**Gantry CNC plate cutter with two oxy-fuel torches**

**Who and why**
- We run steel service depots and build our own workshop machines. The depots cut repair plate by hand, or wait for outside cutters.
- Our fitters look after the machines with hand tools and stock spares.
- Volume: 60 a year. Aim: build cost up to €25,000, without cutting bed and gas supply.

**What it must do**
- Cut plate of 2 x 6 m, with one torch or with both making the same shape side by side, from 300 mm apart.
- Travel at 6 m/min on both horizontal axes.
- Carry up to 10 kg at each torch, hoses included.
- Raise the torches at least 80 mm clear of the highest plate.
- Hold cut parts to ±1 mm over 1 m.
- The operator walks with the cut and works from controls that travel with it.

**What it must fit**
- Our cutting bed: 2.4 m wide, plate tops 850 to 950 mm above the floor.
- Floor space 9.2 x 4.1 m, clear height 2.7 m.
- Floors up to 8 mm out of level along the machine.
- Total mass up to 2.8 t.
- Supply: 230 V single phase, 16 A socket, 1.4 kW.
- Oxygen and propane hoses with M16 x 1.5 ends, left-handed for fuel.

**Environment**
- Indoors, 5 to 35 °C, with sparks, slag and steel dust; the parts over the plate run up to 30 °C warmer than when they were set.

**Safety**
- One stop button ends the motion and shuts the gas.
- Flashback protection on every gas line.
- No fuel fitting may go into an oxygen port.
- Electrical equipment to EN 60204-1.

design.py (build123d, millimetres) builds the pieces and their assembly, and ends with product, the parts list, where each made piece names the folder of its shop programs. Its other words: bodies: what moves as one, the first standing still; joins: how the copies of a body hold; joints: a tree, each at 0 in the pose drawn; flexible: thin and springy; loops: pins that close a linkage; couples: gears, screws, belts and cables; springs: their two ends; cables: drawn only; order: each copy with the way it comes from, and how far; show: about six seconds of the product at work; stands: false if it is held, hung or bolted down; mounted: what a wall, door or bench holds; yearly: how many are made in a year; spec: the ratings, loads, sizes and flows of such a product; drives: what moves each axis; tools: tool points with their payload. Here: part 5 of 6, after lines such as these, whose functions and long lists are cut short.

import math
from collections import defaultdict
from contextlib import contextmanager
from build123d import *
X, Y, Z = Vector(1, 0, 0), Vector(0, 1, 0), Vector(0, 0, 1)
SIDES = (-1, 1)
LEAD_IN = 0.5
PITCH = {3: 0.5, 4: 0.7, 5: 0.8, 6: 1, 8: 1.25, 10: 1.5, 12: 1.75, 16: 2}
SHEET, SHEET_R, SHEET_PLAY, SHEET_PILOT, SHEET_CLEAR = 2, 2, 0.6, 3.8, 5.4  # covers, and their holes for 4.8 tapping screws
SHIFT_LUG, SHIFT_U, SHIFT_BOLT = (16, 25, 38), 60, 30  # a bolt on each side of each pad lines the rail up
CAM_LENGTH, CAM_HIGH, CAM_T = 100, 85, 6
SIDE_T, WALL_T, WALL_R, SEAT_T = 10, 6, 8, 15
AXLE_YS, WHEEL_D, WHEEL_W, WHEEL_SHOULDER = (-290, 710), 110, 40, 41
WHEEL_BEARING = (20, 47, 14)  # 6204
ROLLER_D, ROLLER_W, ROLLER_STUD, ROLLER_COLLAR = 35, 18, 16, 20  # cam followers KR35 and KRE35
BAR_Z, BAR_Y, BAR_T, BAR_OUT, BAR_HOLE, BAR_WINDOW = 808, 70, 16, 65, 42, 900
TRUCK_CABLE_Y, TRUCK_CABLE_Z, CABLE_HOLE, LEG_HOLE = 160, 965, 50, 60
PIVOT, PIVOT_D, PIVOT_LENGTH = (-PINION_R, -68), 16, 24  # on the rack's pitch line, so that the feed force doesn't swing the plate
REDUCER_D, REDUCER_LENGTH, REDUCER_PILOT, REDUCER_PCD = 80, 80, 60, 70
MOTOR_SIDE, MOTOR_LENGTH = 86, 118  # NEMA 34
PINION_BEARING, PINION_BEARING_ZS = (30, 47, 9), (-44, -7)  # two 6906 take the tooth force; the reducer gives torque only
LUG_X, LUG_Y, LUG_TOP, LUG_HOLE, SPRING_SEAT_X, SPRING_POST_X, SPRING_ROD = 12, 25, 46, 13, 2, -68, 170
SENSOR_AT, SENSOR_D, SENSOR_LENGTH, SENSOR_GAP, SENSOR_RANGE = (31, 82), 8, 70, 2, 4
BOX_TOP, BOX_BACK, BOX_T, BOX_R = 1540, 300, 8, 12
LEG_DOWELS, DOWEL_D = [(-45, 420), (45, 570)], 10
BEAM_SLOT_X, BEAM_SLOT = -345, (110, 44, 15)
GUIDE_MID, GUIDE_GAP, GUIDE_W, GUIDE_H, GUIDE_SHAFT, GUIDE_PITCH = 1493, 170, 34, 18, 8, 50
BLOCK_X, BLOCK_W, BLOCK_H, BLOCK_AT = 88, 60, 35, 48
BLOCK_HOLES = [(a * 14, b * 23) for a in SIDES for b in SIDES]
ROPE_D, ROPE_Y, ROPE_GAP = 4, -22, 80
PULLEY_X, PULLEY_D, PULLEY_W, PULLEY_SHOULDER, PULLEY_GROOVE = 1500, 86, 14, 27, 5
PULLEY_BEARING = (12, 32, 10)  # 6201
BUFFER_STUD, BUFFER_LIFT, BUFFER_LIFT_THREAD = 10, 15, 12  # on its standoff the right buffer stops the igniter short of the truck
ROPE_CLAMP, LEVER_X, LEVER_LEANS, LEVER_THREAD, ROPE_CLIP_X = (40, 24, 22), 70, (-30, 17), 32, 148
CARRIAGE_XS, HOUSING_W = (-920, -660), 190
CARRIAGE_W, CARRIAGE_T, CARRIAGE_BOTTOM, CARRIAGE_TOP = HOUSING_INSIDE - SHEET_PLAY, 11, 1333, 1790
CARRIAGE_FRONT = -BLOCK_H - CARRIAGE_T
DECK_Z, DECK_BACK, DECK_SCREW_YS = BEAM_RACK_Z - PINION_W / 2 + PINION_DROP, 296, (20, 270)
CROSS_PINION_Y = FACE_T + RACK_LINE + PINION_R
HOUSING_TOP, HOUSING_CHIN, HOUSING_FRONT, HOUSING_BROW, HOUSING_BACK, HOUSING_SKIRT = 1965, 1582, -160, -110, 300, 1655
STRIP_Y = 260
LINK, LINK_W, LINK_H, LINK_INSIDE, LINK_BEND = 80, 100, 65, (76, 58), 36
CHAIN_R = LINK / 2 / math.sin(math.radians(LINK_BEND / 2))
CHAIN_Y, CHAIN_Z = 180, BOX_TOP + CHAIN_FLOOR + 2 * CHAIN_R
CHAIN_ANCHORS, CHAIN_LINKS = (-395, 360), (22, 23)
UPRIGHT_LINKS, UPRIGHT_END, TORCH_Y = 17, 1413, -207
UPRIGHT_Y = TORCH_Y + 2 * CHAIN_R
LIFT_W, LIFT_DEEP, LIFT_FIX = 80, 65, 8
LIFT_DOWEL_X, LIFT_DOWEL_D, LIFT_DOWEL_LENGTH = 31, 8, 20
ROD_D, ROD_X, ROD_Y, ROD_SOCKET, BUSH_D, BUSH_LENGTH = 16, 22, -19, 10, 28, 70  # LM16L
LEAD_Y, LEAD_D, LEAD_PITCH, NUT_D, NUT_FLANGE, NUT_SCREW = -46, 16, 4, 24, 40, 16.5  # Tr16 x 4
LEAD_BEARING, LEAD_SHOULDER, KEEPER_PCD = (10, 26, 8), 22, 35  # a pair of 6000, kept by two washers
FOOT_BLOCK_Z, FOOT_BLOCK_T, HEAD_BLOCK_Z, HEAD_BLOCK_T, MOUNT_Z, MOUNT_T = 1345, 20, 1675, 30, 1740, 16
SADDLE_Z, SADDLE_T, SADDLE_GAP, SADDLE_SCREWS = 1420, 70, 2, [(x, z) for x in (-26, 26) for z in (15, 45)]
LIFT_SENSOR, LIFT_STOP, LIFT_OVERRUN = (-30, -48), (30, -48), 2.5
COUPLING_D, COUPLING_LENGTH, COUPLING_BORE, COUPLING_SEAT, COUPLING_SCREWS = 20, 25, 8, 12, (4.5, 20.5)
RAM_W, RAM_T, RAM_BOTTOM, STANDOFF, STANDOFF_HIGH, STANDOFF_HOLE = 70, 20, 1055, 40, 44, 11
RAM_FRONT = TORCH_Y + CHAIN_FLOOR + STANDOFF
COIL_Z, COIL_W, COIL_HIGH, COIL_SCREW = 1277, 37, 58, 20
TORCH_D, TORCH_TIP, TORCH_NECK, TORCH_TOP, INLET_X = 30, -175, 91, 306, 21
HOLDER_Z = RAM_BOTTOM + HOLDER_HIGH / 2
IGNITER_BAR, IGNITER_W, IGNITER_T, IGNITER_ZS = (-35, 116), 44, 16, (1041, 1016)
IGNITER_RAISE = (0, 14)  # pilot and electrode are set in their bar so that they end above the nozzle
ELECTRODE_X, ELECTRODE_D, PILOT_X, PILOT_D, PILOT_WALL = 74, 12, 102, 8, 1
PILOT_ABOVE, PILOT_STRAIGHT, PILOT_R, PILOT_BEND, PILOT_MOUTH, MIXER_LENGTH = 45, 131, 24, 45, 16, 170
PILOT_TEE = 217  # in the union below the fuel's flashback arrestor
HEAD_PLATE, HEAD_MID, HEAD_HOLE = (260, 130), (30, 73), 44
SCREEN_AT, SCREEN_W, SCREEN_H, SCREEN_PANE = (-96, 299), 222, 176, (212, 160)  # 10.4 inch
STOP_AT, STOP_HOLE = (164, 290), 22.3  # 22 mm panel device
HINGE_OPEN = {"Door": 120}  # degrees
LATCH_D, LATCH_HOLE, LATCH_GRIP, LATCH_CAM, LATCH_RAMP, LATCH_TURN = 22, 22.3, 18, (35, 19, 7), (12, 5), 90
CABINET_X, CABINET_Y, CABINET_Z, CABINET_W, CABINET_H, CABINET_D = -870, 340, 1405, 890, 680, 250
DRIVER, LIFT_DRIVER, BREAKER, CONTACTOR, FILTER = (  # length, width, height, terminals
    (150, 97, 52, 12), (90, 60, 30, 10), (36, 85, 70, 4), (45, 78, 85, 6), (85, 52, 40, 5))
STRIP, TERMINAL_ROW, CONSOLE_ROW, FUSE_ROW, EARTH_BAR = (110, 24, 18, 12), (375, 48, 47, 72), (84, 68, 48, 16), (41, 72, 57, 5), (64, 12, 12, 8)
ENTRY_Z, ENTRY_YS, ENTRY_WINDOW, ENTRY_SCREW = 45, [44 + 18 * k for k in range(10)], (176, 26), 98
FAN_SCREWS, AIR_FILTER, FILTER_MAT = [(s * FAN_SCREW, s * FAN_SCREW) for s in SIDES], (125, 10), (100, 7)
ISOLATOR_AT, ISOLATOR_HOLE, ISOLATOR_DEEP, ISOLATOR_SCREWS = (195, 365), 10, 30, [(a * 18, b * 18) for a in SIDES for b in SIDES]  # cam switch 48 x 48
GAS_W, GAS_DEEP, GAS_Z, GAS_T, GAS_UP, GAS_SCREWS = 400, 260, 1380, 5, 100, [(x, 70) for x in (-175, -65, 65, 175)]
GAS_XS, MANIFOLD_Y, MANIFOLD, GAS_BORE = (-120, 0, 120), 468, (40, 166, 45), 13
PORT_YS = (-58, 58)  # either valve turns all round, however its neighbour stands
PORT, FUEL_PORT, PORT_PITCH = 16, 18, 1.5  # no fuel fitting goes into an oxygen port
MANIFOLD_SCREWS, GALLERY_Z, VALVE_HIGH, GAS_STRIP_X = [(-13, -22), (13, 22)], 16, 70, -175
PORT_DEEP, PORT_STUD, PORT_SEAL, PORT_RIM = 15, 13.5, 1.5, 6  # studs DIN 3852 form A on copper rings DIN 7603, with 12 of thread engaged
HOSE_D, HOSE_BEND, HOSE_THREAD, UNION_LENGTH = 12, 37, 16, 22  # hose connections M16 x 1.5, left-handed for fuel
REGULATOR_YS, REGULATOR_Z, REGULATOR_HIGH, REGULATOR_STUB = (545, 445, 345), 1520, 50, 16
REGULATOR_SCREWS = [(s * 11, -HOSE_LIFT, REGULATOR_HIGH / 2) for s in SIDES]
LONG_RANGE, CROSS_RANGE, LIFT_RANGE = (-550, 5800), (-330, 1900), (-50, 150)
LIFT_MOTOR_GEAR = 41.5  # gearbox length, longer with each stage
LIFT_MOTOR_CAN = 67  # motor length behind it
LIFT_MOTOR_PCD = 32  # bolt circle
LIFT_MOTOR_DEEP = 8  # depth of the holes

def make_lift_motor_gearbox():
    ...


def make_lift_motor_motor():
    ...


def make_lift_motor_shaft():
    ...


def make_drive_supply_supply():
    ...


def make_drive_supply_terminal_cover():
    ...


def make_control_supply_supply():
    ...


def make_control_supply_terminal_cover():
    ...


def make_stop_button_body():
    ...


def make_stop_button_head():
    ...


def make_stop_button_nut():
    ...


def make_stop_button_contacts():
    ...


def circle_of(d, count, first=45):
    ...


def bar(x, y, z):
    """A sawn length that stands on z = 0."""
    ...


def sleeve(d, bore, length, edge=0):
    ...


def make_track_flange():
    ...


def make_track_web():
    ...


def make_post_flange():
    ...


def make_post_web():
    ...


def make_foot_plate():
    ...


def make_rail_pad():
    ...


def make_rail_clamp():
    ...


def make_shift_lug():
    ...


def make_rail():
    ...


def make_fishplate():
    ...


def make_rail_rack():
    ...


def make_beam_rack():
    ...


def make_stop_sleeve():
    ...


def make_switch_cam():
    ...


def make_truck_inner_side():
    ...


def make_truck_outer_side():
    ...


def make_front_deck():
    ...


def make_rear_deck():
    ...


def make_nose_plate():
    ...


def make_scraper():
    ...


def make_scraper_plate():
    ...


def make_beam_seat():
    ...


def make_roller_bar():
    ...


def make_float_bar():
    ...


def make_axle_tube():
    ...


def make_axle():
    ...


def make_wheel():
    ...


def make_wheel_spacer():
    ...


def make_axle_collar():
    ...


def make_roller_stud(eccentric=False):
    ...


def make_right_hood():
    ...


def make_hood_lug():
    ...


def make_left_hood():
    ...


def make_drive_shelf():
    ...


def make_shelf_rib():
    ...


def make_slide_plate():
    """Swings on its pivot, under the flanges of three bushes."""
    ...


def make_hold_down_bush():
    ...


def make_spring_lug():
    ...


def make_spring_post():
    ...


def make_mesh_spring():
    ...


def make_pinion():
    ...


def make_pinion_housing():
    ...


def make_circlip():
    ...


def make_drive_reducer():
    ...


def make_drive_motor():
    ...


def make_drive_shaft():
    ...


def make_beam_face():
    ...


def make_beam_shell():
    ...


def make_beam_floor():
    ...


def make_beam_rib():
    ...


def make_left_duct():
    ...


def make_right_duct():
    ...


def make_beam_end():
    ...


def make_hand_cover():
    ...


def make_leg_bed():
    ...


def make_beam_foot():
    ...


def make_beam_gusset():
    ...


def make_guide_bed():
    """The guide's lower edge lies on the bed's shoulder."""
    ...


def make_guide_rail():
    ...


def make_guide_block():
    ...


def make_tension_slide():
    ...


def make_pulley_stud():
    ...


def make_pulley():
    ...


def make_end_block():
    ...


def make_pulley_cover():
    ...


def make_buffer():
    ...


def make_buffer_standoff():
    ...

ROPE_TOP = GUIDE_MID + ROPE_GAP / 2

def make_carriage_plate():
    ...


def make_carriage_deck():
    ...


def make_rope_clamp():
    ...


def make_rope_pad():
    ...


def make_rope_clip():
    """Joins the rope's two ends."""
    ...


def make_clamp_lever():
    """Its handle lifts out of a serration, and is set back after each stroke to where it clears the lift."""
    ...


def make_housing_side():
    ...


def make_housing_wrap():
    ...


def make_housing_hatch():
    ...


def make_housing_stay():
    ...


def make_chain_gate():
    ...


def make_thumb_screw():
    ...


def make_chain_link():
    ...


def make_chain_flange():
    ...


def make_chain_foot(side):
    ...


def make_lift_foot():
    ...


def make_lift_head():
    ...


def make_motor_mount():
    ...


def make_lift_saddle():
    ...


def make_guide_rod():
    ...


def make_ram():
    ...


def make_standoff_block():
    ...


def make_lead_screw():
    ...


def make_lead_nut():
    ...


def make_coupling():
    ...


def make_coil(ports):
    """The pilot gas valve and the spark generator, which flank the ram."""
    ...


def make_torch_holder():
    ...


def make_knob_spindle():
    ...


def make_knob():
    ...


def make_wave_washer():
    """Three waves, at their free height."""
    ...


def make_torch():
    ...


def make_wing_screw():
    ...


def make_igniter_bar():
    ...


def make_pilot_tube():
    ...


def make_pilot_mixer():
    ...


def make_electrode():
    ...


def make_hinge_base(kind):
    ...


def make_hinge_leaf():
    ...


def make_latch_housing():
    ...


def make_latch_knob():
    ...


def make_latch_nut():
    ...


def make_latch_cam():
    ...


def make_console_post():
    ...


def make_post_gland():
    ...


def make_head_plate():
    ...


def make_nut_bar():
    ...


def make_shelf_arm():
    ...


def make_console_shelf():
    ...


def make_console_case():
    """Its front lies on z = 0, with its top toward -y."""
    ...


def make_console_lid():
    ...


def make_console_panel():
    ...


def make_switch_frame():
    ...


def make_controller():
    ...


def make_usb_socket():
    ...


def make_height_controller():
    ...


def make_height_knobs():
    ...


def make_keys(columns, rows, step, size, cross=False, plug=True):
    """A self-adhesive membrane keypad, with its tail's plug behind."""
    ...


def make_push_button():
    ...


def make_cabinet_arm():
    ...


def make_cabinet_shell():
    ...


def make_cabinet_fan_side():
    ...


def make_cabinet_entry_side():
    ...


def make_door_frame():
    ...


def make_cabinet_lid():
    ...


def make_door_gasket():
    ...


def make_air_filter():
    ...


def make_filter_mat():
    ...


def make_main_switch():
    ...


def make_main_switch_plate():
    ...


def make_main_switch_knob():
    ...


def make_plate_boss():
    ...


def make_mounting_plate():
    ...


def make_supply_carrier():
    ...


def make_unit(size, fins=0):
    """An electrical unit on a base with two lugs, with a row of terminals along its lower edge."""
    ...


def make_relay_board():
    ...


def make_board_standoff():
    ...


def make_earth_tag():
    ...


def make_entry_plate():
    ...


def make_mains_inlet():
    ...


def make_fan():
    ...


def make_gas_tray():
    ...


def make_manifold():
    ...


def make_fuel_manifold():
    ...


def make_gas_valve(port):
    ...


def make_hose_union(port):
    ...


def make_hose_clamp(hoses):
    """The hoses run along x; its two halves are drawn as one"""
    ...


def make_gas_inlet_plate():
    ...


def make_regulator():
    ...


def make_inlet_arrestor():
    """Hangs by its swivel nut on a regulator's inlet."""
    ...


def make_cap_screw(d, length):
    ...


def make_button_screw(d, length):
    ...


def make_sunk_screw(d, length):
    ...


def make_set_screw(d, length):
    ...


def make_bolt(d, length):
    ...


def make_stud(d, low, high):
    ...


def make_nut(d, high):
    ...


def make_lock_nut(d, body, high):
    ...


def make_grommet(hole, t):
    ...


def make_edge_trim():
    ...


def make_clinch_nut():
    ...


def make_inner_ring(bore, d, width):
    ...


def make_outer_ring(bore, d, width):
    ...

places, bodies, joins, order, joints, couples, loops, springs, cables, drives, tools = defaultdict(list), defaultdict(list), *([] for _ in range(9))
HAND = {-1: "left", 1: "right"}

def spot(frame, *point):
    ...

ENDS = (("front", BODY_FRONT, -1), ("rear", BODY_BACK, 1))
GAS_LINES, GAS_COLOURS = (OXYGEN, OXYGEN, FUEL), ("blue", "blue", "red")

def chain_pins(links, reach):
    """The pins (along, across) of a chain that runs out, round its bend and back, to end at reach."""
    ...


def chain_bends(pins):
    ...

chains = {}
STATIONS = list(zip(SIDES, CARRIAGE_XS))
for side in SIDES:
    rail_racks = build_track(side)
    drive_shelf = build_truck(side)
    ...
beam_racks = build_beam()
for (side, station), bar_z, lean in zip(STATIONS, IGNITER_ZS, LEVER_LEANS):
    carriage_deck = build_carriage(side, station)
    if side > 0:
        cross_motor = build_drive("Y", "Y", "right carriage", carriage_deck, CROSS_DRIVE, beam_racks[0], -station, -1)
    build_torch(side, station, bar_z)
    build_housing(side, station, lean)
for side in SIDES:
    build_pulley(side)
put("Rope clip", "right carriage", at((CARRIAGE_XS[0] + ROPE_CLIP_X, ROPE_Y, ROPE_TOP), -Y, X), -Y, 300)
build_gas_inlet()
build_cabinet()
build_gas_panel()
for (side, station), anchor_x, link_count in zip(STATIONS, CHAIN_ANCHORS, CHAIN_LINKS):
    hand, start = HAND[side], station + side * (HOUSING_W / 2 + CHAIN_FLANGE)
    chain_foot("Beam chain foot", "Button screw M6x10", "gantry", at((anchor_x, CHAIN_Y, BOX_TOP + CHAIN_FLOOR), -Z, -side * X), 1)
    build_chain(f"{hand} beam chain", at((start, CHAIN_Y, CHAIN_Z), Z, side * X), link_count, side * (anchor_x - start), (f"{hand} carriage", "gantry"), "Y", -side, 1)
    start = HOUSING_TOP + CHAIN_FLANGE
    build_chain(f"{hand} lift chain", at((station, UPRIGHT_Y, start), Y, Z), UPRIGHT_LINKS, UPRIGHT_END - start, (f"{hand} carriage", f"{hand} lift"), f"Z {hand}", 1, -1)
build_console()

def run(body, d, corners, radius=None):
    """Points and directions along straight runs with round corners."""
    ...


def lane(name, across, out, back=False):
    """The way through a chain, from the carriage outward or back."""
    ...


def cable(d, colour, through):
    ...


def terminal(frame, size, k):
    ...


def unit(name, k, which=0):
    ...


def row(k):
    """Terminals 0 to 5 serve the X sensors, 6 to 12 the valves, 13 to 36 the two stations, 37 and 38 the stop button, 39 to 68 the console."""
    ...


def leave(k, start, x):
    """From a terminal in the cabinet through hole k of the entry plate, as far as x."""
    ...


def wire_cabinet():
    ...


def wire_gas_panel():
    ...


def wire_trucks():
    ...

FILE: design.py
def wire_station(s, x, anchor):
    hand, frame = HAND[s], Pos(x, 0, 0)
    carriage, lift, torch, lying, upright = (f"{hand} {name}" for name in ("carriage", "lift", "torch", "beam chain", "lift chain"))
    local = lambda body, d, corners, radius=None: run(body, d, [spot(frame, *c) for c in corners], radius)
    strip = lambda k, high: [tuple(terminal(Pos(0, STRIP_Y, DECK_Z + lifted), STRIP, k)) for lifted in (high - DECK_Z - STRIP[2], 0)]
    low, wall, mouth = CHAIN_Z - 2 * CHAIN_R, s * HOUSING_W / 2, anchor - s * 60
    for k, (gas_x, colour) in enumerate(zip(GAS_XS[::-s], GAS_COLOURS[::-s])):
        across, inlet, port_y, level = INLET_X * (1 - k), s * INLET_X * (1 - k), MANIFOLD_Y + PORT_YS[s < 0], low - 16 - 6 * s
        feed = [(gas_x, port_y, GAS_Z + MANIFOLD[2] + PORT_SEAL + VALVE_HIGH), (gas_x, port_y, level), (gas_x, CHAIN_Y + across, level), (mouth - s * 30, CHAIN_Y + across, low - 10)]
        inside = [(wall, CHAIN_Y + across, CHAIN_Z + 10), (inlet, CHAIN_Y + across, CHAIN_Z + 10), (inlet, CHAIN_Y + across - 20, HOUSING_TOP - 46), (inlet, UPRIGHT_Y, HOUSING_TOP - 46), (inlet, UPRIGHT_Y, HOUSING_TOP)]
        cable(HOSE_D, colour, run("gantry", HOSE_D, feed) + lane(lying, s * across, 10, True) + local(carriage, HOSE_D, inside) + lane(upright, inlet, 0) + [[torch, Vector(x + inlet, TORCH_Y, HOLDER_Z + TORCH_TOP), -Z]])

    def to_carriage(d, k, start, across, inside):
        turn = BEAM_SLOT_X + 17 * k
        feed = leave(k, start, turn) + [(turn, CABINET_Y + ENTRY_YS[k], low + 14), (turn, CHAIN_Y + across, low + 14), (mouth, CHAIN_Y + across, low + 14)]
        cable(d, "black", run("gantry", d, feed) + lane(lying, s * across, -14, True) + local(carriage, d, [(wall + s * 20, CHAIN_Y + across, CHAIN_Z - 14), *inside]))
    down = strip(7, CHAIN_Z - 70)
    to_carriage(10, 6 + (s > 0), row(26 + 6 * s), 10, [(down[0][0], CHAIN_Y + 10, CHAIN_Z - 14), *down])
    if s > 0:
        socket = CROSS_PINION_Y - MOTOR_SIDE / 2 - 10
        to_carriage(8, 8, unit("Stepper driver", 2, 0), -10, [(a, b, CHAIN_Z - 14) for a, b in ((58, CHAIN_Y - 10), (58, socket - 35), (0, socket - 35), (0, socket))])
    eye = (-SENSOR_AT[1], CROSS_PINION_Y + SENSOR_AT[0])
    cable(4, "black", local(carriage, 4, [(*eye, BOX_TOP + CAM_HIGH + SENSOR_GAP + SENSOR_LENGTH), (*eye, DECK_Z + 50), *strip(3, DECK_Z + 50)]))
    over = lambda a, b, k: [(a, b, CARRIAGE_TOP + 12), (a, 10, CARRIAGE_TOP + 12), (a, 140, DECK_Z + 70), *strip(k, DECK_Z + 60)]
    eye, aside = (LIFT_SENSOR[0], CARRIAGE_FRONT + LIFT_SENSOR[1]), -LIFT_W / 2 - 6
    top, bottom = SADDLE_Z + SADDLE_T + LIFT_RANGE[1] + SENSOR_RANGE + SENSOR_LENGTH, SADDLE_Z + LIFT_RANGE[0] - SENSOR_RANGE - SENSOR_LENGTH
    cable(4, "black", local(carriage, 4, [(*eye, top), (*eye, top + 18), (-76, eye[1], top + 18), *over(-76, eye[1], 0)]))
    cable(4, "black", local(carriage, 4, [(*eye, bottom), (*eye, bottom - 18), (aside, -66, bottom - 18), (aside, -66, DECK_Z), *over(-66, -66, 1)]))
    motor, top = (0, CARRIAGE_FRONT + LEAD_Y), MOUNT_Z + MOUNT_T + LIFT_MOTOR_GEAR + LIFT_MOTOR_CAN + 2
    cable(5, "black", local(carriage, 5, [(*motor, top), (*motor, top + 22), (76, motor[1], top + 22), *over(76, motor[1], 10)]))
    for k in SIDES:
        across, coil = k * 31, k * (RAM_W / 2 + COIL_W)
        inside = [*strip(2 if k < 0 else 9, HOUSING_TOP - 25)[::-1], (across, UPRIGHT_Y - 15, HOUSING_TOP - 25), (across, UPRIGHT_Y - 15, HOUSING_TOP)]
        drop = [(across, TORCH_Y + 15, UPRIGHT_END), (across, TORCH_Y + 15, UPRIGHT_END - 64), (k * 108, RAM_FRONT - 20, UPRIGHT_END - 64), (k * 108, RAM_FRONT - 20, COIL_Z + 22), (coil, RAM_FRONT - 20, COIL_Z + 22)]
        cable(5, "black", local(carriage, 5, inside) + lane(upright, across, -15) + local(lift, 5, drop, 22))
    valve, tee, bar_z = (RAM_W + COIL_W) / 2, COIL_Z + COIL_HIGH / 2 + 12, IGNITER_ZS[s > 0] + IGNITER_RAISE[s > 0]
    hose = lambda *points: [[body, spot(frame, *p), way] for body, p, way in points]
    bight = [(a, TORCH_Y, HOLDER_Z + PILOT_TEE) for a in (INLET_X + 12, 105)] + [(a, b, tee) for a, b in ((105, TORCH_Y + 42), (valve, TORCH_Y + 42), (valve, RAM_FRONT - 8))]
    cable(6, "red", hose((torch, bight[0], X)) + local(lift, 6, bight)[1:])
    cable(9, "red", hose((lift, (valve, RAM_FRONT + 4, tee + 8), Z), (lift, (valve + 58, RAM_FRONT - 25, UPRIGHT_END - 15), X), (lift, (valve + 108, TORCH_Y + 15, tee + 25), -Z),
                         (torch, (PILOT_X, TORCH_Y, bar_z + PILOT_ABOVE + MIXER_LENGTH), -Z)))
    cable(5, "red", hose((lift, (-valve, RAM_FRONT - 20, COIL_Z - COIL_HIGH / 2), -Z), (lift, (0, RAM_FRONT - 20, COIL_Z - 80), X), (lift, (88, RAM_FRONT - 20, COIL_Z - 25), Z),
                         (lift, (84, RAM_FRONT - 46, COIL_Z + 5), -Y), (lift, (ELECTRODE_X, TORCH_Y, COIL_Z - 25), -Z), (torch, (ELECTRODE_X, TORCH_Y, bar_z + 60), -Z)))
    cable(3, "black", hose((lift, (-valve, RAM_FRONT - 10, COIL_Z - COIL_HIGH / 2), -Z), (lift, (0, RAM_FRONT - 10, COIL_Z - 90), X), (lift, (PILOT_X - 40, RAM_FRONT - 10, COIL_Z - 90), X),
                           (torch, (PILOT_X, TORCH_Y + 9, bar_z + PILOT_ABOVE + 120), -Y)))  # the spark's return, from the pilot burner


wire_cabinet()
wire_gas_panel()
wire_trucks()
for (side, station), anchor_x in zip(STATIONS, CHAIN_ANCHORS):
    wire_station(side, station, anchor_x)
ROPE_TURNS = [(a * (PULLEY_X + ROPE_GAP / 2), ROPE_Y, GUIDE_MID + b * ROPE_GAP / 2) for a, b in ((1, 1), (1, -1), (-1, -1), (-1, 1))]
left_clamp, right_clamp = ([f"{HAND[s]} carriage", Vector(x + LEVER_X, ROPE_Y, ROPE_TOP), X] for s, x in STATIONS)
cable(ROPE_D, "steel", [right_clamp, *run("gantry", ROPE_D, [right_clamp[1], *ROPE_TURNS, left_clamp[1]], ROPE_GAP / 2)[1:-1], left_clamp, right_clamp])


def pose(long, cross, lift):
    move = {"X": long, "Y": cross, "Z left": lift, "Z right": lift}
    for s, hand in HAND.items():
        move[f"{hand} pulley"] = math.degrees(2 * cross / ROPE_GAP)
        for end, _, _ in ENDS:
            move[f"{hand} {end} wheel"] = -s * math.degrees(2 * long / WHEEL_D)
    for name, chain in chains.items():
        bends = chain_bends(chain_pins(len(chain["names"]), chain["reach"] + chain["sense"] * move[chain["axis"]]))
        move.update({f"{name} pin {k}": bends[k] - chain["bends"][k] for k in chain["hinges"][:-1]})
    return {name: round(value, 3) for name, value in move.items()}


def traverse(a, b, seconds):
    count = math.ceil(max(abs(b[1] - a[1]), abs(b[2] - a[2])) / (LINK / 4))
    return [([u + (v - u) * (k + 1) / count for u, v in zip(a, b)], seconds / count) for k in range(count)]


PIERCE, DISC_D, CLEAR_LIFT, CUT_LIFT = (1500, 1200), 200, 120, -40
disc_path = [((PIERCE[0] - DISC_D / 2 + a, PIERCE[1] + b, CUT_LIFT), 0.07) for a, b in circle_of(DISC_D, 30, 12)]
tool_path = [*traverse((0, 0, 0), (0, 0, CLEAR_LIFT), 0.6), *traverse((0, 0, CLEAR_LIFT), (*PIERCE, CLEAR_LIFT), 3), *traverse((*PIERCE, CLEAR_LIFT), (*PIERCE, CUT_LIFT), 0.8),
             *disc_path, *traverse((*PIERCE, CUT_LIFT), (*PIERCE, CLEAR_LIFT), 0.8)]
show = [{"move": pose(*point), "seconds": seconds, "steady": True} for point, seconds in tool_path]


def copies(name, piece):
    return [place * piece for place in places[name]]


if __name__ == "__main__":
    assembly = Compound(children=[
        *copies("Foot plate", make_foot_plate()),  # Foot plate
        *copies("Post web", make_post_web()),  # Post web
        *copies("Post flange", make_post_flange()),  # Post flange
        *copies("Track flange", make_track_flange()),  # Track flange
        *copies("Track web", make_track_web()),  # Track web
        *copies("Rail pad", make_rail_pad()),  # Rail pad
        *copies("Shift lug", make_shift_lug()),  # Shift lug
        *copies("Rail rack", make_rail_rack()),  # Rail rack
        *copies("Fishplate", make_fishplate()),  # Fishplate
        *copies("Rail clamp", make_rail_clamp()),  # Rail clamp
        *copies("Stop sleeve", make_stop_sleeve()),  # Stop sleeve
        *copies("Truck inner side", make_truck_inner_side()),  # Truck inner side
        *copies("Axle tube", make_axle_tube()),  # Axle tube
        *copies("Front deck", make_front_deck()),  # Front deck
        *copies("Rear deck", make_rear_deck()),  # Rear deck
        *copies("Truck outer side", make_truck_outer_side()),  # Truck outer side
        *copies("Beam seat", make_beam_seat()),  # Beam seat
        *copies("Roller bar", make_roller_bar()),  # Roller bar
        *copies("Float bar", make_float_bar()),  # Float bar
        *copies("Nose plate", make_nose_plate()),  # Nose plate
        *copies("Hood lug", make_hood_lug()),  # Hood lug
        *copies("Drive shelf", make_drive_shelf()),  # Drive shelf
        *copies("Shelf rib", make_shelf_rib()),  # Shelf rib
        *copies("Spring post", make_spring_post()),  # Spring post
        *copies("Console post", make_console_post()),  # Console post
        *copies("Nut bar", make_nut_bar()),  # Nut bar
        *copies("Head plate", make_head_plate()),  # Head plate
        *copies("Wheel", make_wheel()),  # Wheel
        *copies("Wheel spacer", make_wheel_spacer()),  # Wheel spacer
        *copies("Axle", make_axle()),  # Axle
        *copies("Axle collar", make_axle_collar()),  # Axle collar
        *copies("Scraper", make_scraper()),  # Scraper
        *copies("Scraper plate", make_scraper_plate()),  # Scraper plate
        *copies("Slide plate", make_slide_plate()),  # Slide plate
        *copies("Spring lug", make_spring_lug()),  # Spring lug
        *copies("Hold-down bush", make_hold_down_bush()),  # Hold-down bush
        *copies("Pinion", make_pinion()),  # Pinion
        *copies("Pinion housing", make_pinion_housing()),  # Pinion housing
        *copies("Mesh spring", make_mesh_spring()),  # Mesh spring
        *copies("Left hood", make_left_hood()),  # Left hood
        *copies("Switch cam", make_switch_cam()),  # Switch cam
        *copies("Right hood", make_right_hood()),  # Right hood
        *copies("Beam floor", make_beam_floor()),  # Beam floor
        *copies("Beam face", make_beam_face()),  # Beam face
        *copies("Beam rib", make_beam_rib()),  # Beam rib
        *copies("Left duct", make_left_duct()),  # Left duct
        *copies("Right duct", make_right_duct()),  # Right duct
        *copies("Beam shell", make_beam_shell()),  # Beam shell
        *copies("Beam end", make_beam_end()),  # Beam end
        *copies("Hand cover", make_hand_cover()),  # Hand cover
        *copies("Beam foot", make_beam_foot()),  # Beam foot
        *copies("Beam gusset", make_beam_gusset()),  # Beam gusset
        *copies("Gas inlet plate", make_gas_inlet_plate()),  # Gas inlet plate
        *copies("Cabinet arm", make_cabinet_arm()),  # Cabinet arm
        *copies("Beam rack", make_beam_rack()),  # Beam rack
        *copies("Carriage plate", make_carriage_plate()),  # Carriage plate
        *copies("Carriage deck", make_carriage_deck()),  # Carriage deck
        *copies("Rope clamp", make_rope_clamp()),  # Rope clamp
        *copies("Rope pad", make_rope_pad()),  # Rope pad
        *copies("Lift foot", make_lift_foot()),  # Lift foot
        *copies("Guide rod", make_guide_rod()),  # Guide rod
        *copies("Lift saddle", make_lift_saddle()),  # Lift saddle
        *copies("Lift head", make_lift_head()),  # Lift head
        *copies("Motor mount", make_motor_mount()),  # Motor mount
        *copies("Ram", make_ram()),  # Ram
        *copies("Standoff block", make_standoff_block()),  # Standoff block
        *copies("Torch holder", make_torch_holder()),  # Torch holder
        *copies("Knob spindle", make_knob_spindle()),  # Knob spindle
        *copies("Knob", make_knob()),  # Knob
        *copies("Igniter bar", make_igniter_bar()),  # Igniter bar
        *copies("Pilot tube", make_pilot_tube()),  # Pilot tube
        *copies("Housing wrap", make_housing_wrap()),  # Housing wrap
        *copies("Housing side", make_housing_side()),  # Housing side
        *copies("Housing hatch", make_housing_hatch()),  # Housing hatch
        *copies("Housing stay", make_housing_stay()),  # Housing stay
        *copies("Chain gate", make_chain_gate()),  # Chain gate
        *copies("Pulley", make_pulley()),  # Pulley
        *copies("Pulley stud", make_pulley_stud()),  # Pulley stud
        *copies("Tension slide", make_tension_slide()),  # Tension slide
        *copies("End block", make_end_block()),  # End block
        *copies("Pulley cover", make_pulley_cover()),  # Pulley cover
        *copies("Cabinet shell", make_cabinet_shell()),  # Cabinet shell
        *copies("Plate boss", make_plate_boss()),  # Plate boss
        *copies("Cabinet fan side", make_cabinet_fan_side()),  # Cabinet fan side
        *copies("Cabinet entry side", make_cabinet_entry_side()),  # Cabinet entry side
        *copies("Door frame", make_door_frame()),  # Door frame
        *copies("Mounting plate", make_mounting_plate()),  # Mounting plate
        *copies("Supply carrier", make_supply_carrier()),  # Supply carrier
        *copies("Relay board", make_relay_board()),  # Relay board
        *copies("Cabinet lid", make_cabinet_lid()),  # Cabinet lid
        *copies("Gas tray", make_gas_tray()),  # Gas tray
        *copies("Manifold", make_manifold()),  # Manifold
        *copies("Fuel manifold", make_fuel_manifold()),  # Fuel manifold
        *copies("Shelf arm", make_shelf_arm()),  # Shelf arm
        *copies("Console shelf", make_console_shelf()),  # Console shelf
        *copies("Console case", make_console_case()),  # Console case
        *copies("Console panel", make_console_panel()),  # Console panel
        *copies("Switch frame", make_switch_frame()),  # Switch frame
        *copies("Console lid", make_console_lid()),  # Console lid
        *copies("Floor anchor", make_stud(16, 0, 45)),  # Floor anchor
        *copies("Rail", make_rail()),  # Rail
        *copies("Truck grommet", make_grommet(CABLE_HOLE, SIDE_T)),  # Truck grommet
        *copies("Wheel bearing inner ring", make_inner_ring(*WHEEL_BEARING)),  # Wheel bearing inner ring
        *copies("Wheel bearing outer ring", make_outer_ring(*WHEEL_BEARING)),  # Wheel bearing outer ring
        *copies("Side roller stud", make_roller_stud()),  # Side roller stud
        *copies("Side roller", sleeve(ROLLER_D, 20.1, ROLLER_W, 1)),  # Side roller
        *copies("Eccentric roller stud", make_roller_stud(eccentric=True)),  # Eccentric roller stud
        *copies("Eccentric roller", sleeve(ROLLER_D, 20.1, ROLLER_W, 1)),  # Eccentric roller
        *copies("Drive reducer", make_drive_reducer()),  # Drive reducer
        *copies("Drive motor", make_drive_motor()),  # Drive motor
        *copies("Drive shaft", make_drive_shaft()),  # Drive shaft
        *copies("Pinion bearing inner ring", make_inner_ring(*PINION_BEARING)),  # Pinion bearing inner ring
        *copies("Pinion bearing outer ring", make_outer_ring(*PINION_BEARING)),  # Pinion bearing outer ring
        *copies("Shaft circlip", make_circlip()),  # Shaft circlip
        *copies("Limit sensor", make_stud(SENSOR_D, 0, SENSOR_LENGTH)),  # Limit sensor
        *copies("Edge trim", make_edge_trim()),  # Edge trim
        *copies("Beam grommet", make_grommet(CABLE_HOLE, BOX_T)),  # Beam grommet
        *copies("Leg bed", make_leg_bed()),  # Leg bed
        *copies("Guide bed", make_guide_bed()),  # Guide bed
        *copies("Guide rail", make_guide_rail()),  # Guide rail
        *copies("Guide block", make_guide_block()),  # Guide block
        *copies("Ball bush", sleeve(BUSH_D - 0.02, ROD_D + 0.04, BUSH_LENGTH, LEAD_IN)),  # Ball bush
        *copies("Lead nut", make_lead_nut()),  # Lead nut
        *copies("Lead screw", make_lead_screw()),  # Lead screw
        *copies("Screw bearing inner ring", make_inner_ring(*LEAD_BEARING)),  # Screw bearing inner ring
        *copies("Screw bearing outer ring", make_outer_ring(*LEAD_BEARING)),  # Screw bearing outer ring
        *copies("Large washer M4", sleeve(12, 4.3, 1)),  # Large washer M4
        *copies("Coupling", make_coupling()),  # Coupling
        *copies("Lift motor", make_lift_motor_motor()),  # Lift motor
        *copies("Lift gearbox", make_lift_motor_gearbox()),  # Lift gearbox
        *copies("Lift motor shaft", make_lift_motor_shaft()),  # Lift motor shaft
        *copies("Terminal strip", make_unit(STRIP)),  # Terminal strip
        *copies("Lift chain foot", make_chain_foot(-1)),  # Lift chain foot
        *copies("Torch", make_torch()),  # Torch
        *copies("Wing screw", make_wing_screw()),  # Wing screw
        *copies("Wave washer", make_wave_washer()),  # Wave washer
        *copies("Spark generator", make_coil(ports=False)),  # Spark generator
        *copies("Pilot valve", make_coil(ports=True)),  # Pilot valve
        *copies("Electrode", make_electrode()),  # Electrode
        *copies("Pilot mixer", make_pilot_mixer()),  # Pilot mixer
        *copies("Thumb screw", make_thumb_screw()),  # Thumb screw
        *copies("Clamp lever", make_clamp_lever()),  # Clamp lever
        *copies("Pulley bearing inner ring", make_inner_ring(*PULLEY_BEARING)),  # Pulley bearing inner ring
        *copies("Pulley bearing outer ring", make_outer_ring(*PULLEY_BEARING)),  # Pulley bearing outer ring
        *copies("Large washer M6", sleeve(18, 6.4, 1.6)),  # Large washer M6
        *copies("Buffer", make_buffer()),  # Buffer
        *copies("Buffer standoff", make_buffer_standoff()),  # Buffer standoff
        *copies("Rope clip", make_rope_clip()),  # Rope clip
        *copies("Mains inlet", make_mains_inlet()),  # Mains inlet
        *copies("Fan", make_fan()),  # Fan
        *copies("Air filter", make_air_filter()),  # Air filter
        *copies("Filter mat", make_filter_mat()),  # Filter mat
        *copies("Main switch", make_main_switch()),  # Main switch
        *copies("Main switch plate", make_main_switch_plate()),  # Main switch plate
        *copies("Main switch knob", make_main_switch_knob()),  # Main switch knob
        *copies("Door gasket", make_door_gasket()),  # Door gasket
        *copies("Door hinge base", make_hinge_base("Door")),  # Door hinge base
        *copies("Door hinge leaf", make_hinge_leaf()),  # Door hinge leaf
        *copies("Latch housing", make_latch_housing()),  # Latch housing
        *copies("Latch knob", make_latch_knob()),  # Latch knob
        *copies("Latch nut", make_latch_nut()),  # Latch nut
        *copies("Latch cam", make_latch_cam()),  # Latch cam
        *copies("Entry plate", make_entry_plate()),  # Entry plate
        *copies("Large washer M8", sleeve(24, 8.4, 2)),  # Large washer M8
        *copies("Earth tag", make_earth_tag()),  # Earth tag
        *copies("Toothed washer", sleeve(8, 4.3, 0.5)),  # Toothed washer
        *copies("Stepper driver", make_unit(DRIVER, fins=14)),  # Stepper driver
        *copies("Lift driver", make_unit(LIFT_DRIVER, fins=8)),  # Lift driver
        *copies("Terminal row", make_unit(TERMINAL_ROW)),  # Terminal row
        *copies("Fuse row", make_unit(FUSE_ROW)),  # Fuse row
        *copies("Earth bar", make_unit(EARTH_BAR)),  # Earth bar
        *copies("Console terminals", make_unit(CONSOLE_ROW)),  # Console terminals
        *copies("Contactor", make_unit(CONTACTOR)),  # Contactor
        *copies("Mains filter", make_unit(FILTER)),  # Mains filter
        *copies("Breaker", make_unit(BREAKER)),  # Breaker
        *copies("Drive supply", make_drive_supply_supply()),  # Drive supply
        *copies("Drive supply cover", make_drive_supply_terminal_cover()),  # Drive supply cover
        *copies("Control supply", make_control_supply_supply()),  # Control supply
        *copies("Control supply cover", make_control_supply_terminal_cover()),  # Control supply cover
        *copies("Lift supply", make_control_supply_supply()),  # Lift supply
        *copies("Lift supply cover", make_control_supply_terminal_cover()),  # Lift supply cover
        *copies("Board standoff", make_board_standoff()),  # Board standoff
        *copies("Port seal", sleeve(PORT + PORT_RIM, PORT + 0.2, PORT_SEAL)),  # Port seal
        *copies("Fuel seal", sleeve(FUEL_PORT + PORT_RIM, FUEL_PORT + 0.2, PORT_SEAL)),  # Fuel seal
        *copies("Gas valve", make_gas_valve(PORT)),  # Gas valve
        *copies("Fuel valve", make_gas_valve(FUEL_PORT)),  # Fuel valve
        *copies("Hose union", make_hose_union(PORT)),  # Hose union
        *copies("Fuel union", make_hose_union(FUEL_PORT)),  # Fuel union
        *copies("Regulator", make_regulator()),  # Regulator
        *copies("Fuel regulator", make_regulator()),  # Fuel regulator
        *copies("Inlet arrestor", make_inlet_arrestor()),  # Inlet arrestor
        *copies("Fuel arrestor", make_inlet_arrestor()),  # Fuel arrestor
        *copies("Supply clamp", make_hose_clamp(1)),  # Supply clamp
        *copies("Feed clamp", make_hose_clamp(3)),  # Feed clamp
        *copies("Beam chain foot", make_chain_foot(1)),  # Beam chain foot
        *copies("Chain flange", make_chain_flange()),  # Chain flange
        *copies("Chain link", make_chain_link()),  # Chain link
        *copies("Console grommet", make_grommet(HEAD_HOLE, WALL_T + SHEET)),  # Console grommet
        *copies("Post gland", make_post_gland()),  # Post gland
        *copies("Controller", make_controller()),  # Controller
        *copies("Screen", bar(*SCREEN_PANE, 1)),  # Screen
        *copies("USB socket", make_usb_socket()),  # USB socket
        *copies("Height controller", make_height_controller()),  # Height controller
        *copies("Height displays", make_keys(1, 2, 38, (42, 22), plug=False)),  # Height displays
        *copies("Height keys", make_keys(4, 1, 34, (18, 18), plug=False)),  # Height keys
        *copies("Height knobs", make_height_knobs()),  # Height knobs
        *copies("Height test key", make_keys(1, 1, 0, (18, 18), plug=False)),  # Height test key
        *copies("Height auto key", make_keys(1, 1, 0, (18, 18), plug=False)),  # Height auto key
        *copies("Function keys", make_keys(8, 1, 29, (20, 15))),  # Function keys
        *copies("Mode key", make_keys(1, 1, 0, (20, 17))),  # Mode key
        *copies("Process keys", make_keys(6, 1, 29, (20, 17))),  # Process keys
        *copies("Number keys", make_keys(3, 8, 18.5, (17, 17))),  # Number keys
        *copies("Arrow keys", make_keys(3, 3, 18.5, (16, 16))),  # Arrow keys
        *copies("Jog keys", make_keys(3, 3, 24, (17, 17), cross=True)),  # Jog keys
        *copies("Green button", make_push_button()),  # Green button
        *copies("Red button", make_push_button()),  # Red button
        *copies("White button", make_push_button()),  # White button
        *copies("Yellow button", make_push_button()),  # Yellow button
        *copies("Stop disc", sleeve(56, STOP_HOLE, 1)),  # Stop disc
        *copies("Stop button", make_stop_button_body()),  # Stop button
        *copies("Stop button head", make_stop_button_head()),  # Stop button head
        *copies("Stop button nut", make_stop_button_nut()),  # Stop button nut
        *copies("Stop button contacts", make_stop_button_contacts()),  # Stop button contacts
        *copies("Nut M16", make_nut(16, 14.8)),  # Nut M16
        *copies("Bolt M16x40", make_bolt(16, 40)),  # Bolt M16x40
        *copies("Button screw M8x25", make_button_screw(8, 25)),  # Button screw M8x25
        *copies("Bolt M10x40", make_bolt(10, 40)),  # Bolt M10x40
        *copies("Nut M10", make_nut(10, 8.4)),  # Nut M10
        *copies("Set screw M10x25", make_set_screw(10, 25)),  # Set screw M10x25
        *copies("Bolt M12x40", make_bolt(12, 40)),  # Bolt M12x40
        *copies("Bolt M10x30", make_bolt(10, SHIFT_BOLT)),  # Bolt M10x30
        *copies("Cap screw M8x40", make_cap_screw(8, 40)),  # Cap screw M8x40
        *copies("Washer M16", sleeve(30, 17, 3)),  # Washer M16
        *copies("Axle nut", make_lock_nut(16, 14.8, 19.6)),  # Axle nut
        *copies("Thin nut M16x1.5", make_nut(16, 8)),  # Thin nut M16x1.5
        *copies("Button screw M6x16", make_button_screw(6, 16)),  # Button screw M6x16
        *copies("Spring rod", make_stud(8, -SPRING_ROD, 0)),  # Spring rod
        *copies("Nut M8", make_nut(8, 6.8)),  # Nut M8
        *copies("Button screw M6x10", make_button_screw(6, 10)),  # Button screw M6x10
        *copies("Thin nut M8x1", make_nut(8, 4)),  # Thin nut M8x1
        *copies("Dowel", sleeve(DOWEL_D, 0, 30, 1)),  # Dowel
        *copies("Pivot pin", sleeve(PIVOT_D, 0, PIVOT_LENGTH, 1.6)),  # Pivot pin
        *copies("Lift dowel", sleeve(LIFT_DOWEL_D, 0, LIFT_DOWEL_LENGTH, 0.8)),  # Lift dowel
        *copies("Bolt M12x30", make_bolt(12, 30)),  # Bolt M12x30
        *copies("Guide screw", make_cap_screw(5, 25)),  # Guide screw
        *copies("Button screw M8x30", make_button_screw(8, 30)),  # Button screw M8x30
        *copies("Carriage screw", make_sunk_screw(5, 20)),  # Carriage screw
        *copies("Cap screw M6x25", make_cap_screw(6, 25)),  # Cap screw M6x25
        *copies("Cap screw M4x16", make_cap_screw(4, 16)),  # Cap screw M4x16
        *copies("Button screw M4x8", make_button_screw(4, 8)),  # Button screw M4x8
        *copies("Lock nut", make_lock_nut(10, 8.4, 11.4)),  # Lock nut
        *copies("Nut M6", make_nut(6, 5.2)),  # Nut M6
        *copies("Bolt M6x30", make_bolt(6, 30)),  # Bolt M6x30
        *copies("Bolt M6x70", make_bolt(6, 70)),  # Bolt M6x70
        *copies("Set screw M4x6", make_set_screw(4, 6)),  # Set screw M4x6
        *copies("Cap screw M4x22", make_cap_screw(4, 22)),  # Cap screw M4x22
        *copies("Button screw M6x55", make_button_screw(6, 55)),  # Button screw M6x55
        *copies("Cap screw M6x70", make_cap_screw(6, 70)),  # Cap screw M6x70
        *copies("Cap screw M4x45", make_cap_screw(4, 45)),  # Cap screw M4x45
        *copies("Set screw M5x8", make_set_screw(5, 8)),  # Set screw M5x8
        *copies("Set screw M5x16", make_set_screw(5, 16)),  # Set screw M5x16
        *copies("Cap screw M6x30", make_cap_screw(6, 30)),  # Cap screw M6x30

        *copies("Button screw M5x10", make_button_screw(5, 10)),  # Button screw M5x10
        *copies("Tapping screw", make_button_screw(4.8, 13)),  # Tapping screw
        *copies("Clinch nut", make_clinch_nut()),  # Clinch nut
        *copies("Set screw M6x25", make_set_screw(6, 25)),  # Set screw M6x25
        *copies("Bolt M8x16", make_bolt(8, 16)),  # Bolt M8x16
        *copies("Cap screw M3x6", make_cap_screw(3, 6)),  # Cap screw M3x6
        *copies("Cap screw M6x16", make_cap_screw(6, 16)),  # Cap screw M6x16
        *copies("Nut M4", make_nut(4, 3.2)),  # Nut M4
        *copies("Button screw M6x12", make_button_screw(6, 12)),  # Button screw M6x12
        *copies("Cap screw M5x50", make_cap_screw(5, 50)),  # Cap screw M5x50
        *copies("Clinch stud", make_stud(4, 0, 10)),  # Clinch stud
        *copies("Screen stud", make_stud(4, 0, 16)),  # Screen stud
        *copies("Washer M8", sleeve(16, 8.4, 1.6)),  # Washer M8
        *copies("Bolt M5x35", make_bolt(5, 35)),  # Bolt M5x35
        *copies("Button screw M4x6", make_button_screw(4, 6)),  # Button screw M4x6
        *copies("Thin nut M12x0.75", make_nut(12, 6)),  # Thin nut M12x0.75
    ])


def made(folder, material, finish):
    return {"folder": folder, "material": material, "finish": finish}


def bought(name, material, finish, grams, threads=()):
    return {"bought": name, "material": material, "finish": finish, "grams": grams, **({"threads": threads} if threads else {})}


def thread(male, d, points, along, length, pitch=None):
    return [{"male": male, "d": d, "pitch": pitch or PITCH[d], "from": Vector(p), "to": Vector(p) + along * length} for p in points]


def port_stud(port):
    return thread(True, port, [(0, 0, 0)], -Z, PORT_STUD, PORT_PITCH)


S235, DC01, C45, FREE_CUTTING, ALUMINIUM = "mild steel S235", "steel DC01", "steel C45", "free-cutting steel 11SMnPb30", "aluminium 6061-T6"
RED, YELLOW, PALE, CHARCOAL, TRACK_PAINT, BLACK_ANODISED = "#d42440 paint", "#f7d417 paint", "#dfe3e8 paint", "#2c323a paint", "#332c2b paint", "#1c1e22 anodised"
STEPPER = "geared stepper motor NEMA 34, 8.5 N m, 6 A, with planetary reducer 80 mm 5:1"
GUIDE = "twin-shaft linear guide rail 34 x 3120 with roller carriages"
CHAIN = "enclosed cable chain 58 x 76, pitch 80, R130, with end brackets"
GEAR_MOTOR = "planetary gear motor 42 mm, 24 V, 420 rpm, 0.8 N m"
LEAD_SET = "lead screw Tr16 x 4 with machined end and bronze flange nut"
SUPPLY_48 = "enclosed power supply 48 V 600 W, 12.5 A, 225 x 124 x 41"
SUPPLY_24 = "enclosed power supply 24 V 350 W, 14.6 A, 215 x 115 x 30"
SUPPLY_LIFTS = "enclosed motor power supply 24 V 350 W, 14.6 A, 215 x 115 x 30"
MAIN_SWITCH = "main switch 2 pole 230 V 20 A, rotary, 48 x 48, for a padlock"
FAN_FILTER = "louvred filter for a 120 mm fan, with mat, IP54"
HINGES = {kind: f"adjustable torque hinge 50 mm, to 5.5 N m, corner type with a stop at {angle} degrees" for kind, angle in HINGE_OPEN.items()}
LATCH = "quarter-turn cam latch with locking wing knob, M22, grip 18, cam 35"
REGULATOR_THREADS = thread(False, 6, REGULATOR_SCREWS, Y, 10) + thread(True, HOSE_THREAD, [(0, 0, 0)], -Z, REGULATOR_STUB, PORT_PITCH)
ARRESTOR_THREAD = thread(False, HOSE_THREAD, [(0, 0, 12)], -Z, 12, PORT_PITCH)
EMERGENCY_STOP = "emergency stop button 22 mm, 30 mm head, twist release, 2 NC"
CNC = "CNC cutting controller 24 V 30 W with 10.4 inch display, 4 step outputs, 16 inputs and 16 outputs"
THC = "torch height controller 24 V 5 W"

product = {
    "name": "Gantry CNC plate cutter with two oxy-fuel torches",
    "yearly": 60,
    "pieces": {
        "Foot plate": made("foot_plate", S235, "grey paint"),
        "Post web": made("post_web", S235, TRACK_PAINT),
        "Post flange": made("post_flange", S235, TRACK_PAINT),
        "Track flange": made("track_flange", S235, TRACK_PAINT),
        "Track web": made("track_web", S235, TRACK_PAINT),
        "Rail pad": made("rail_pad", S235, TRACK_PAINT),
        "Shift lug": made("shift_lug", S235, TRACK_PAINT),
        "Rail rack": made("rail_rack", C45, "blackened steel"),
        "Fishplate": made("fishplate", S235, TRACK_PAINT),
        "Rail clamp": made("rail_clamp", S235, "zinc steel"),
        "Stop sleeve": made("stop_sleeve", FREE_CUTTING, "blackened steel"),
        "Truck inner side": made("truck_inner_side", S235, RED),
        "Axle tube": made("axle_tube", S235, RED),
        "Front deck": made("front_deck", S235, RED),
        "Rear deck": made("rear_deck", S235, RED),
        "Truck outer side": made("truck_outer_side", S235, RED),
        "Beam seat": made("beam_seat", S235, RED),
        "Roller bar": made("roller_bar", S235, RED),
        "Float bar": made("float_bar", S235, RED),
        "Nose plate": made("nose_plate", S235, YELLOW),
        "Hood lug": made("hood_lug", S235, RED),
        "Drive shelf": made("drive_shelf", S235, RED),
        "Shelf rib": made("shelf_rib", S235, RED),
        "Spring post": made("spring_post", S235, RED),
        "Console post": made("console_post", S235, RED),
        "Nut bar": made("nut_bar", S235, RED),
        "Head plate": made("head_plate", S235, RED),
        "Wheel": made("wheel", C45, "ground steel"),
        "Wheel spacer": made("wheel_spacer", FREE_CUTTING, "blackened steel"),
        "Axle": made("axle", C45, "steel"),
        "Axle collar": made("axle_collar", FREE_CUTTING, "blackened steel"),
        "Scraper": made("scraper", "rubber NBR", "black rubber"),
        "Scraper plate": made("scraper_plate", S235, "zinc steel"),
        "Slide plate": made("slide_plate", S235, "zinc steel"),
        "Spring lug": made("spring_lug", S235, "zinc steel"),
        "Hold-down bush": made("hold_down_bush", FREE_CUTTING, "blackened steel"),
        "Pinion": made("pinion", C45, "blackened steel"),
        "Pinion housing": made("pinion_housing", FREE_CUTTING, "blackened steel"),
        "Mesh spring": made("mesh_spring", "spring steel", "blackened steel"),
        "Left hood": made("left_hood", DC01, RED),
        "Switch cam": made("switch_cam", S235, TRACK_PAINT),
        "Right hood": made("right_hood", DC01, RED),
        "Beam floor": made("beam_floor", S235, RED),
        "Beam face": made("beam_face", S235, RED),
        "Beam rib": made("beam_rib", S235, RED),
        "Left duct": made("left_duct", S235, RED),
        "Right duct": made("right_duct", S235, RED),
        "Beam shell": made("beam_shell", S235, RED),
        "Beam end": made("beam_end", S235, RED),
        "Hand cover": made("hand_cover", DC01, RED),
        "Beam foot": made("beam_foot", S235, RED),
        "Beam gusset": made("beam_gusset", S235, RED),
        "Gas inlet plate": made("gas_inlet_plate", S235, RED),
        "Cabinet arm": made("cabinet_arm", S235, RED),
        "Beam rack": made("beam_rack", C45, "blackened steel"),
        "Carriage plate": made("carriage_plate", S235, RED),
        "Carriage deck": made("carriage_deck", S235, RED),
        "Rope clamp": made("rope_clamp", S235, "zinc steel"),
        "Rope pad": made("rope_pad", "brass C360", "brass"),
        "Lift foot": made("lift_foot", ALUMINIUM, BLACK_ANODISED),
        "Guide rod": made("guide_rod", "hardened shaft steel", "ground steel"),
        "Lift saddle": made("lift_saddle", ALUMINIUM, BLACK_ANODISED),
        "Lift head": made("lift_head", ALUMINIUM, BLACK_ANODISED),
        "Motor mount": made("motor_mount", ALUMINIUM, BLACK_ANODISED),
        "Ram": made("ram", ALUMINIUM, BLACK_ANODISED),
        "Standoff block": made("standoff_block", ALUMINIUM, BLACK_ANODISED),
        "Torch holder": made("torch_holder", ALUMINIUM, "aluminium"),
        "Knob spindle": made("knob_spindle", "brass C360", "brass"),
        "Knob": made("knob", ALUMINIUM, "aluminium"),
        "Igniter bar": made("igniter_bar", ALUMINIUM, "aluminium"),
        "Pilot tube": made("pilot_tube", "stainless steel 304", "stainless steel"),
        "Housing wrap": made("housing_wrap", DC01, RED),
        "Housing side": made("housing_side", DC01, RED),
        "Housing hatch": made("housing_hatch", DC01, RED),
        "Housing stay": made("housing_stay", ALUMINIUM, "aluminium"),
        "Chain gate": made("chain_gate", DC01, RED),
        "Pulley": made("pulley", FREE_CUTTING, "blackened steel"),
        "Pulley stud": made("pulley_stud", FREE_CUTTING, "blackened steel"),
        "Tension slide": made("tension_slide", S235, "blackened steel"),
        "End block": made("end_block", S235, "blackened steel"),
        "Pulley cover": made("pulley_cover", DC01, CHARCOAL),
        "Cabinet shell": made("cabinet_shell", DC01, PALE),
        "Plate boss": made("plate_boss", S235, PALE),
        "Cabinet fan side": made("cabinet_fan_side", DC01, PALE),
        "Cabinet entry side": made("cabinet_entry_side", DC01, PALE),
        "Door frame": made("door_frame", S235, PALE),
        "Mounting plate": made("mounting_plate", S235, "zinc steel"),
        "Supply carrier": made("supply_carrier", S235, "zinc steel"),
        "Relay board": made("relay_board", "FR4", "green"),
        "Cabinet lid": made("cabinet_lid", DC01, PALE),
        "Gas tray": made("gas_tray", S235, RED),
        "Manifold": made("manifold", "brass C360", "brass"),
        "Fuel manifold": made("fuel_manifold", "brass C360", "brass"),
        "Shelf arm": made("shelf_arm", S235, RED),
        "Console shelf": made("console_shelf", DC01, RED),
        "Console case": made("console_case", DC01, PALE),
        "Console panel": made("console_panel", DC01, CHARCOAL),
        "Switch frame": made("switch_frame", "stainless steel 304", "stainless steel"),
        "Console lid": made("console_lid", DC01, PALE),
        "Floor anchor": bought("bonded anchor stud M16 (drawn from the floor up)", "steel", "zinc steel", 70, thread(True, 16, [(0, 0, 0)], Z, 45)),
        "Rail": bought("rolled rail 24 kg/m, 2010 long, head ground to 45, web drilled", "manganese rail steel", "blackened steel", 43000),
        "Truck grommet": bought("open grommet for a 50 hole in 10 mm plate", "rubber EPDM", "black rubber", 9),
        "Wheel bearing inner ring": bought("sealed ball bearing 6204-2RS", "bearing steel 100Cr6", "ground steel", 30),
        "Wheel bearing outer ring": bought("sealed ball bearing 6204-2RS", "bearing steel 100Cr6", "ground steel", 76),
        "Side roller stud": bought("cam follower KR35", "bearing steel 100Cr6", "ground steel", 95, thread(True, ROLLER_STUD, [(0, 0, BAR_T - 1)], Z, 16, 1.5)),
        "Side roller": bought("cam follower KR35", "bearing steel 100Cr6", "ground steel", 85),
        "Eccentric roller stud": bought("eccentric cam follower KRE35", "bearing steel 100Cr6", "ground steel", 95, thread(True, ROLLER_STUD, [(0, 0, BAR_T - 1)], Z, 16, 1.5)),
        "Eccentric roller": bought("eccentric cam follower KRE35", "bearing steel 100Cr6", "ground steel", 85),
        "Drive reducer": bought(STEPPER, "steel and aluminium", "aluminium", 2100, thread(False, 6, circle_of(REDUCER_PCD, 4), Z, 13)),
        "Drive motor": bought(STEPPER, "laminated steel", "black paint", 3800),
        "Drive shaft": bought(STEPPER, "steel C45", "ground steel", 110),
        "Pinion bearing inner ring": bought("sealed ball bearing 6906-2RS", "bearing steel 100Cr6", "ground steel", 16),
        "Pinion bearing outer ring": bought("sealed ball bearing 6906-2RS", "bearing steel 100Cr6", "ground steel", 32),
        "Shaft circlip": {**bought("shaft circlip DIN 471 30 x 1.5, groove 28.6 x 1.6", "spring steel", "blackened spring steel", 3.2), "flexible": True},
        "Limit sensor": bought("inductive proximity sensor M8 x 70, 24 V, normally closed, flush, 4 mm range on all metals", "stainless steel 303", "stainless steel", 20, thread(True, SENSOR_D, [(0, 0, 0)], Z, SENSOR_LENGTH, 1)),
        "Edge trim": bought("edge grommet strip for 8 mm plate, 280 long", "rubber EPDM", "black rubber", 14),
        "Beam grommet": bought("open grommet for a 50 hole in 8 mm plate", "rubber EPDM", "black rubber", 8),
        "Leg bed": bought("steel-filled epoxy bedding compound, 240 ml, cast in place", "epoxy", "dark grey plastic", 380),
        "Guide bed": bought("steel-filled epoxy bedding compound, 290 ml, cast in place", "epoxy", "dark grey plastic", 460),
        "Guide rail": bought(GUIDE, "aluminium and steel", "aluminium", 5900),
        "Guide block": bought(GUIDE, "aluminium and steel", "aluminium", 380, thread(False, 5, [(x, y, BLOCK_H) for x, y in BLOCK_HOLES], -Z, 11)),
        "Ball bush": bought("linear ball bush 16 x 28 x 70, long, 1230 N", "bearing steel 100Cr6", "ground steel", 140),
        "Lead nut": bought(LEAD_SET, "phosphor bronze", "bronze", 130),
        "Lead screw": bought(LEAD_SET, "steel C45", "steel", 420, thread(True, 10, [(0, 0, HEAD_BLOCK_T - 2)], Z, COUPLING_SEAT + 2, 1)),
        "Screw bearing inner ring": bought("sealed ball bearing 6000-2RS", "bearing steel 100Cr6", "ground steel", 5),
        "Screw bearing outer ring": bought("sealed ball bearing 6000-2RS", "bearing steel 100Cr6", "ground steel", 14),
        "Large washer M4": bought("large washer ISO 7093 M4", "steel", "zinc steel", 1),
        "Coupling": bought("flexible jaw coupling 20 x 25, bores 8 and 8, 5 N m", "aluminium and TPU", "aluminium", 16, thread(False, 4, [(0, -COUPLING_D / 2, z) for z in COUPLING_SCREWS], Y, 7)),
        "Lift motor": bought(GEAR_MOTOR, "zinc steel", "grey zinc steel", 340),
        "Lift gearbox": bought(GEAR_MOTOR, "steel and zinc", "steel", 290.5, thread(False, 4, circle_of(LIFT_MOTOR_PCD, 4), -Z, LIFT_MOTOR_DEEP)),
        "Lift motor shaft": bought(GEAR_MOTOR, "steel C45", "steel", 11.8),
        "Terminal strip": bought("barrier terminal strip, 12 ways, 24 V 15 A", "PA6", "grey plastic", 80),
        "Lift chain foot": bought(CHAIN, "PA6-GF30", "#2f353d plastic", 85),
        "Torch": bought("oxy-fuel machine torch, 30 mm barrel with rack, valves, nozzle and flashback arrestors", "brass", "brass", 1700),
        "Wing screw": bought("wing screw DIN 316 M6 x 20", "steel", "zinc steel", 18, thread(True, 6, [(0, 0, 0)], Z, 20)),
        "Wave washer": {**bought("wave spring washer 12.5 x 22 x 0.4, free height 1.3, 150 N at 1.0", "spring steel", "blackened spring steel", 0.8), "flexible": True},
        "Spark generator": bought("ignition spark generator 24 V 8 W", "PBT-GF30", "black plastic", 180),
        "Pilot valve": bought("gas solenoid valve 2/2, 24 V 5 W, closed at rest", "brass and PBT", "black plastic", 250),
        "Electrode": bought("spark electrode 12 mm, ceramic", "ceramic", "white plastic", 55),
        "Pilot mixer": bought("pilot burner mixer with needle valve and 8 mm compression end", "brass", "chrome", 190),
        "Thumb screw": bought("knurled thumb screw M6 x 10, 36 mm head", "aluminium", "aluminium", 45, thread(True, 6, [(0, 0, 0)], -Z, 10)),
        "Clamp lever": bought("adjustable (re-indexing) clamping lever 78 mm, M8 x 32", "zinc", "black paint", 110, thread(True, 8, [(0, 0, 0)], -Z, LEVER_THREAD)),
        "Pulley bearing inner ring": bought("sealed ball bearing 6201-2RS", "bearing steel 100Cr6", "ground steel", 10),
        "Pulley bearing outer ring": bought("sealed ball bearing 6201-2RS", "bearing steel 100Cr6", "ground steel", 27),
        "Large washer M6": bought("large washer ISO 7093 M6", "steel", "zinc steel", 3),
        "Buffer": bought("rubber buffer 20 x 15 with M6 x 10 stud", "rubber NR", "black rubber", 9, thread(True, 6, [(0, 0, 0)], -Z, BUFFER_STUD)),
        "Buffer standoff": bought("hexagon standoff M6 x 15, male and female", "steel", "blackened steel", 10,
                                  thread(True, 6, [(0, 0, 0)], -Z, BUFFER_STUD) + thread(False, 6, [(0, 0, BUFFER_LIFT)], -Z, BUFFER_LIFT_THREAD)),
        "Rope clip": bought("duplex wire rope clip for 4 mm rope", "steel", "zinc steel", 26),
        "Mains inlet": bought("CEE appliance inlet 230 V 16 A", "PA6", "blue plastic", 90),
        "Fan": bought("fan 120 mm 24 V 4 W", "PBT-GF30", "black plastic", 160, thread(False, 4, FAN_SCREWS, Z, 25)),
        "Air filter": bought(FAN_FILTER, "ABS V0", "grey plastic", 60),
        "Filter mat": bought(FAN_FILTER, "open-cell foam", "white plastic", 3),
        "Main switch": bought(MAIN_SWITCH, "PA6", "black plastic", 75, thread(False, 4, [(*p, -SHEET) for p in ISOLATOR_SCREWS], -Z, 11)),
        "Main switch plate": bought(MAIN_SWITCH, "PA6", "yellow plastic", 12),
        "Main switch knob": bought(MAIN_SWITCH, "PA6", "red plastic", 12),
        "Door gasket": bought("self-adhesive EPDM foam strip 15 x 15, 3 m", "foam", "black rubber", 95),
        "Door hinge base": bought(HINGES["Door"], "steel", "zinc steel", 70),
        "Door hinge leaf": bought(HINGES["Door"], "steel", "zinc steel", 55),
        "Latch housing": bought(LATCH, "zinc", "black paint", 42, thread(True, LATCH_D, [(0, 0, -0.5)], -Z, LATCH_GRIP - 0.7, 1.5)),
        "Latch knob": bought(LATCH, "zinc", "black paint", 85),
        "Latch nut": bought(LATCH, "steel", "zinc steel", 10, thread(False, LATCH_D, [(0, 0, -SHEET)], -Z, 5, 1.5)),
        "Latch cam": bought(LATCH, "steel", "zinc steel", 38),
        "Entry plate": bought("cable entry plate with ten gripping grommets", "PA6", "grey plastic", 55),
        "Large washer M8": bought("large washer ISO 7093 M8", "steel", "zinc steel", 6),
        "Earth tag": bought("ring terminal M4, 2.5 mm2", "copper", "tin", 2),
        "Toothed washer": bought("toothed lock washer DIN 6797 for M4", "spring steel", "zinc steel", 0.2),
        "Stepper driver": bought("stepper driver 48 V, 7.2 A peak", "aluminium", "black paint", 620),
        "Lift driver": bought("DC motor driver 24 V 12 A with ramp, brake, two limit inputs and a current limit set to 5.6 A", "aluminium", "black paint", 150),
        "Terminal row": bought("72 feed-through terminals 2.5 mm2, 24 A, 5.2 wide, on a DIN rail", "PA6 and steel", "grey plastic", 700),
        "Fuse row": bought("5 fuse terminals for 24 V on a DIN rail, fuses 5 x 20: 6.3 A, 2 A and three of 0.5 A", "PA6 and steel", "black plastic", 120),
        "Earth bar": bought("earth bar with 8 screw terminals, 6 mm2", "brass", "brass", 70),
        "Console terminals": bought("16 two-deck terminals 2.5 mm2, 20 A, 5.2 wide, on a DIN rail", "PA6 and steel", "grey plastic", 260),
        "Contactor": bought("contactor 3 pole 230 V 12 A, coil 24 V 5 W", "PA6", "grey plastic", 480),
        "Mains filter": bought("mains filter 230 V 10 A", "steel", "zinc steel", 280),
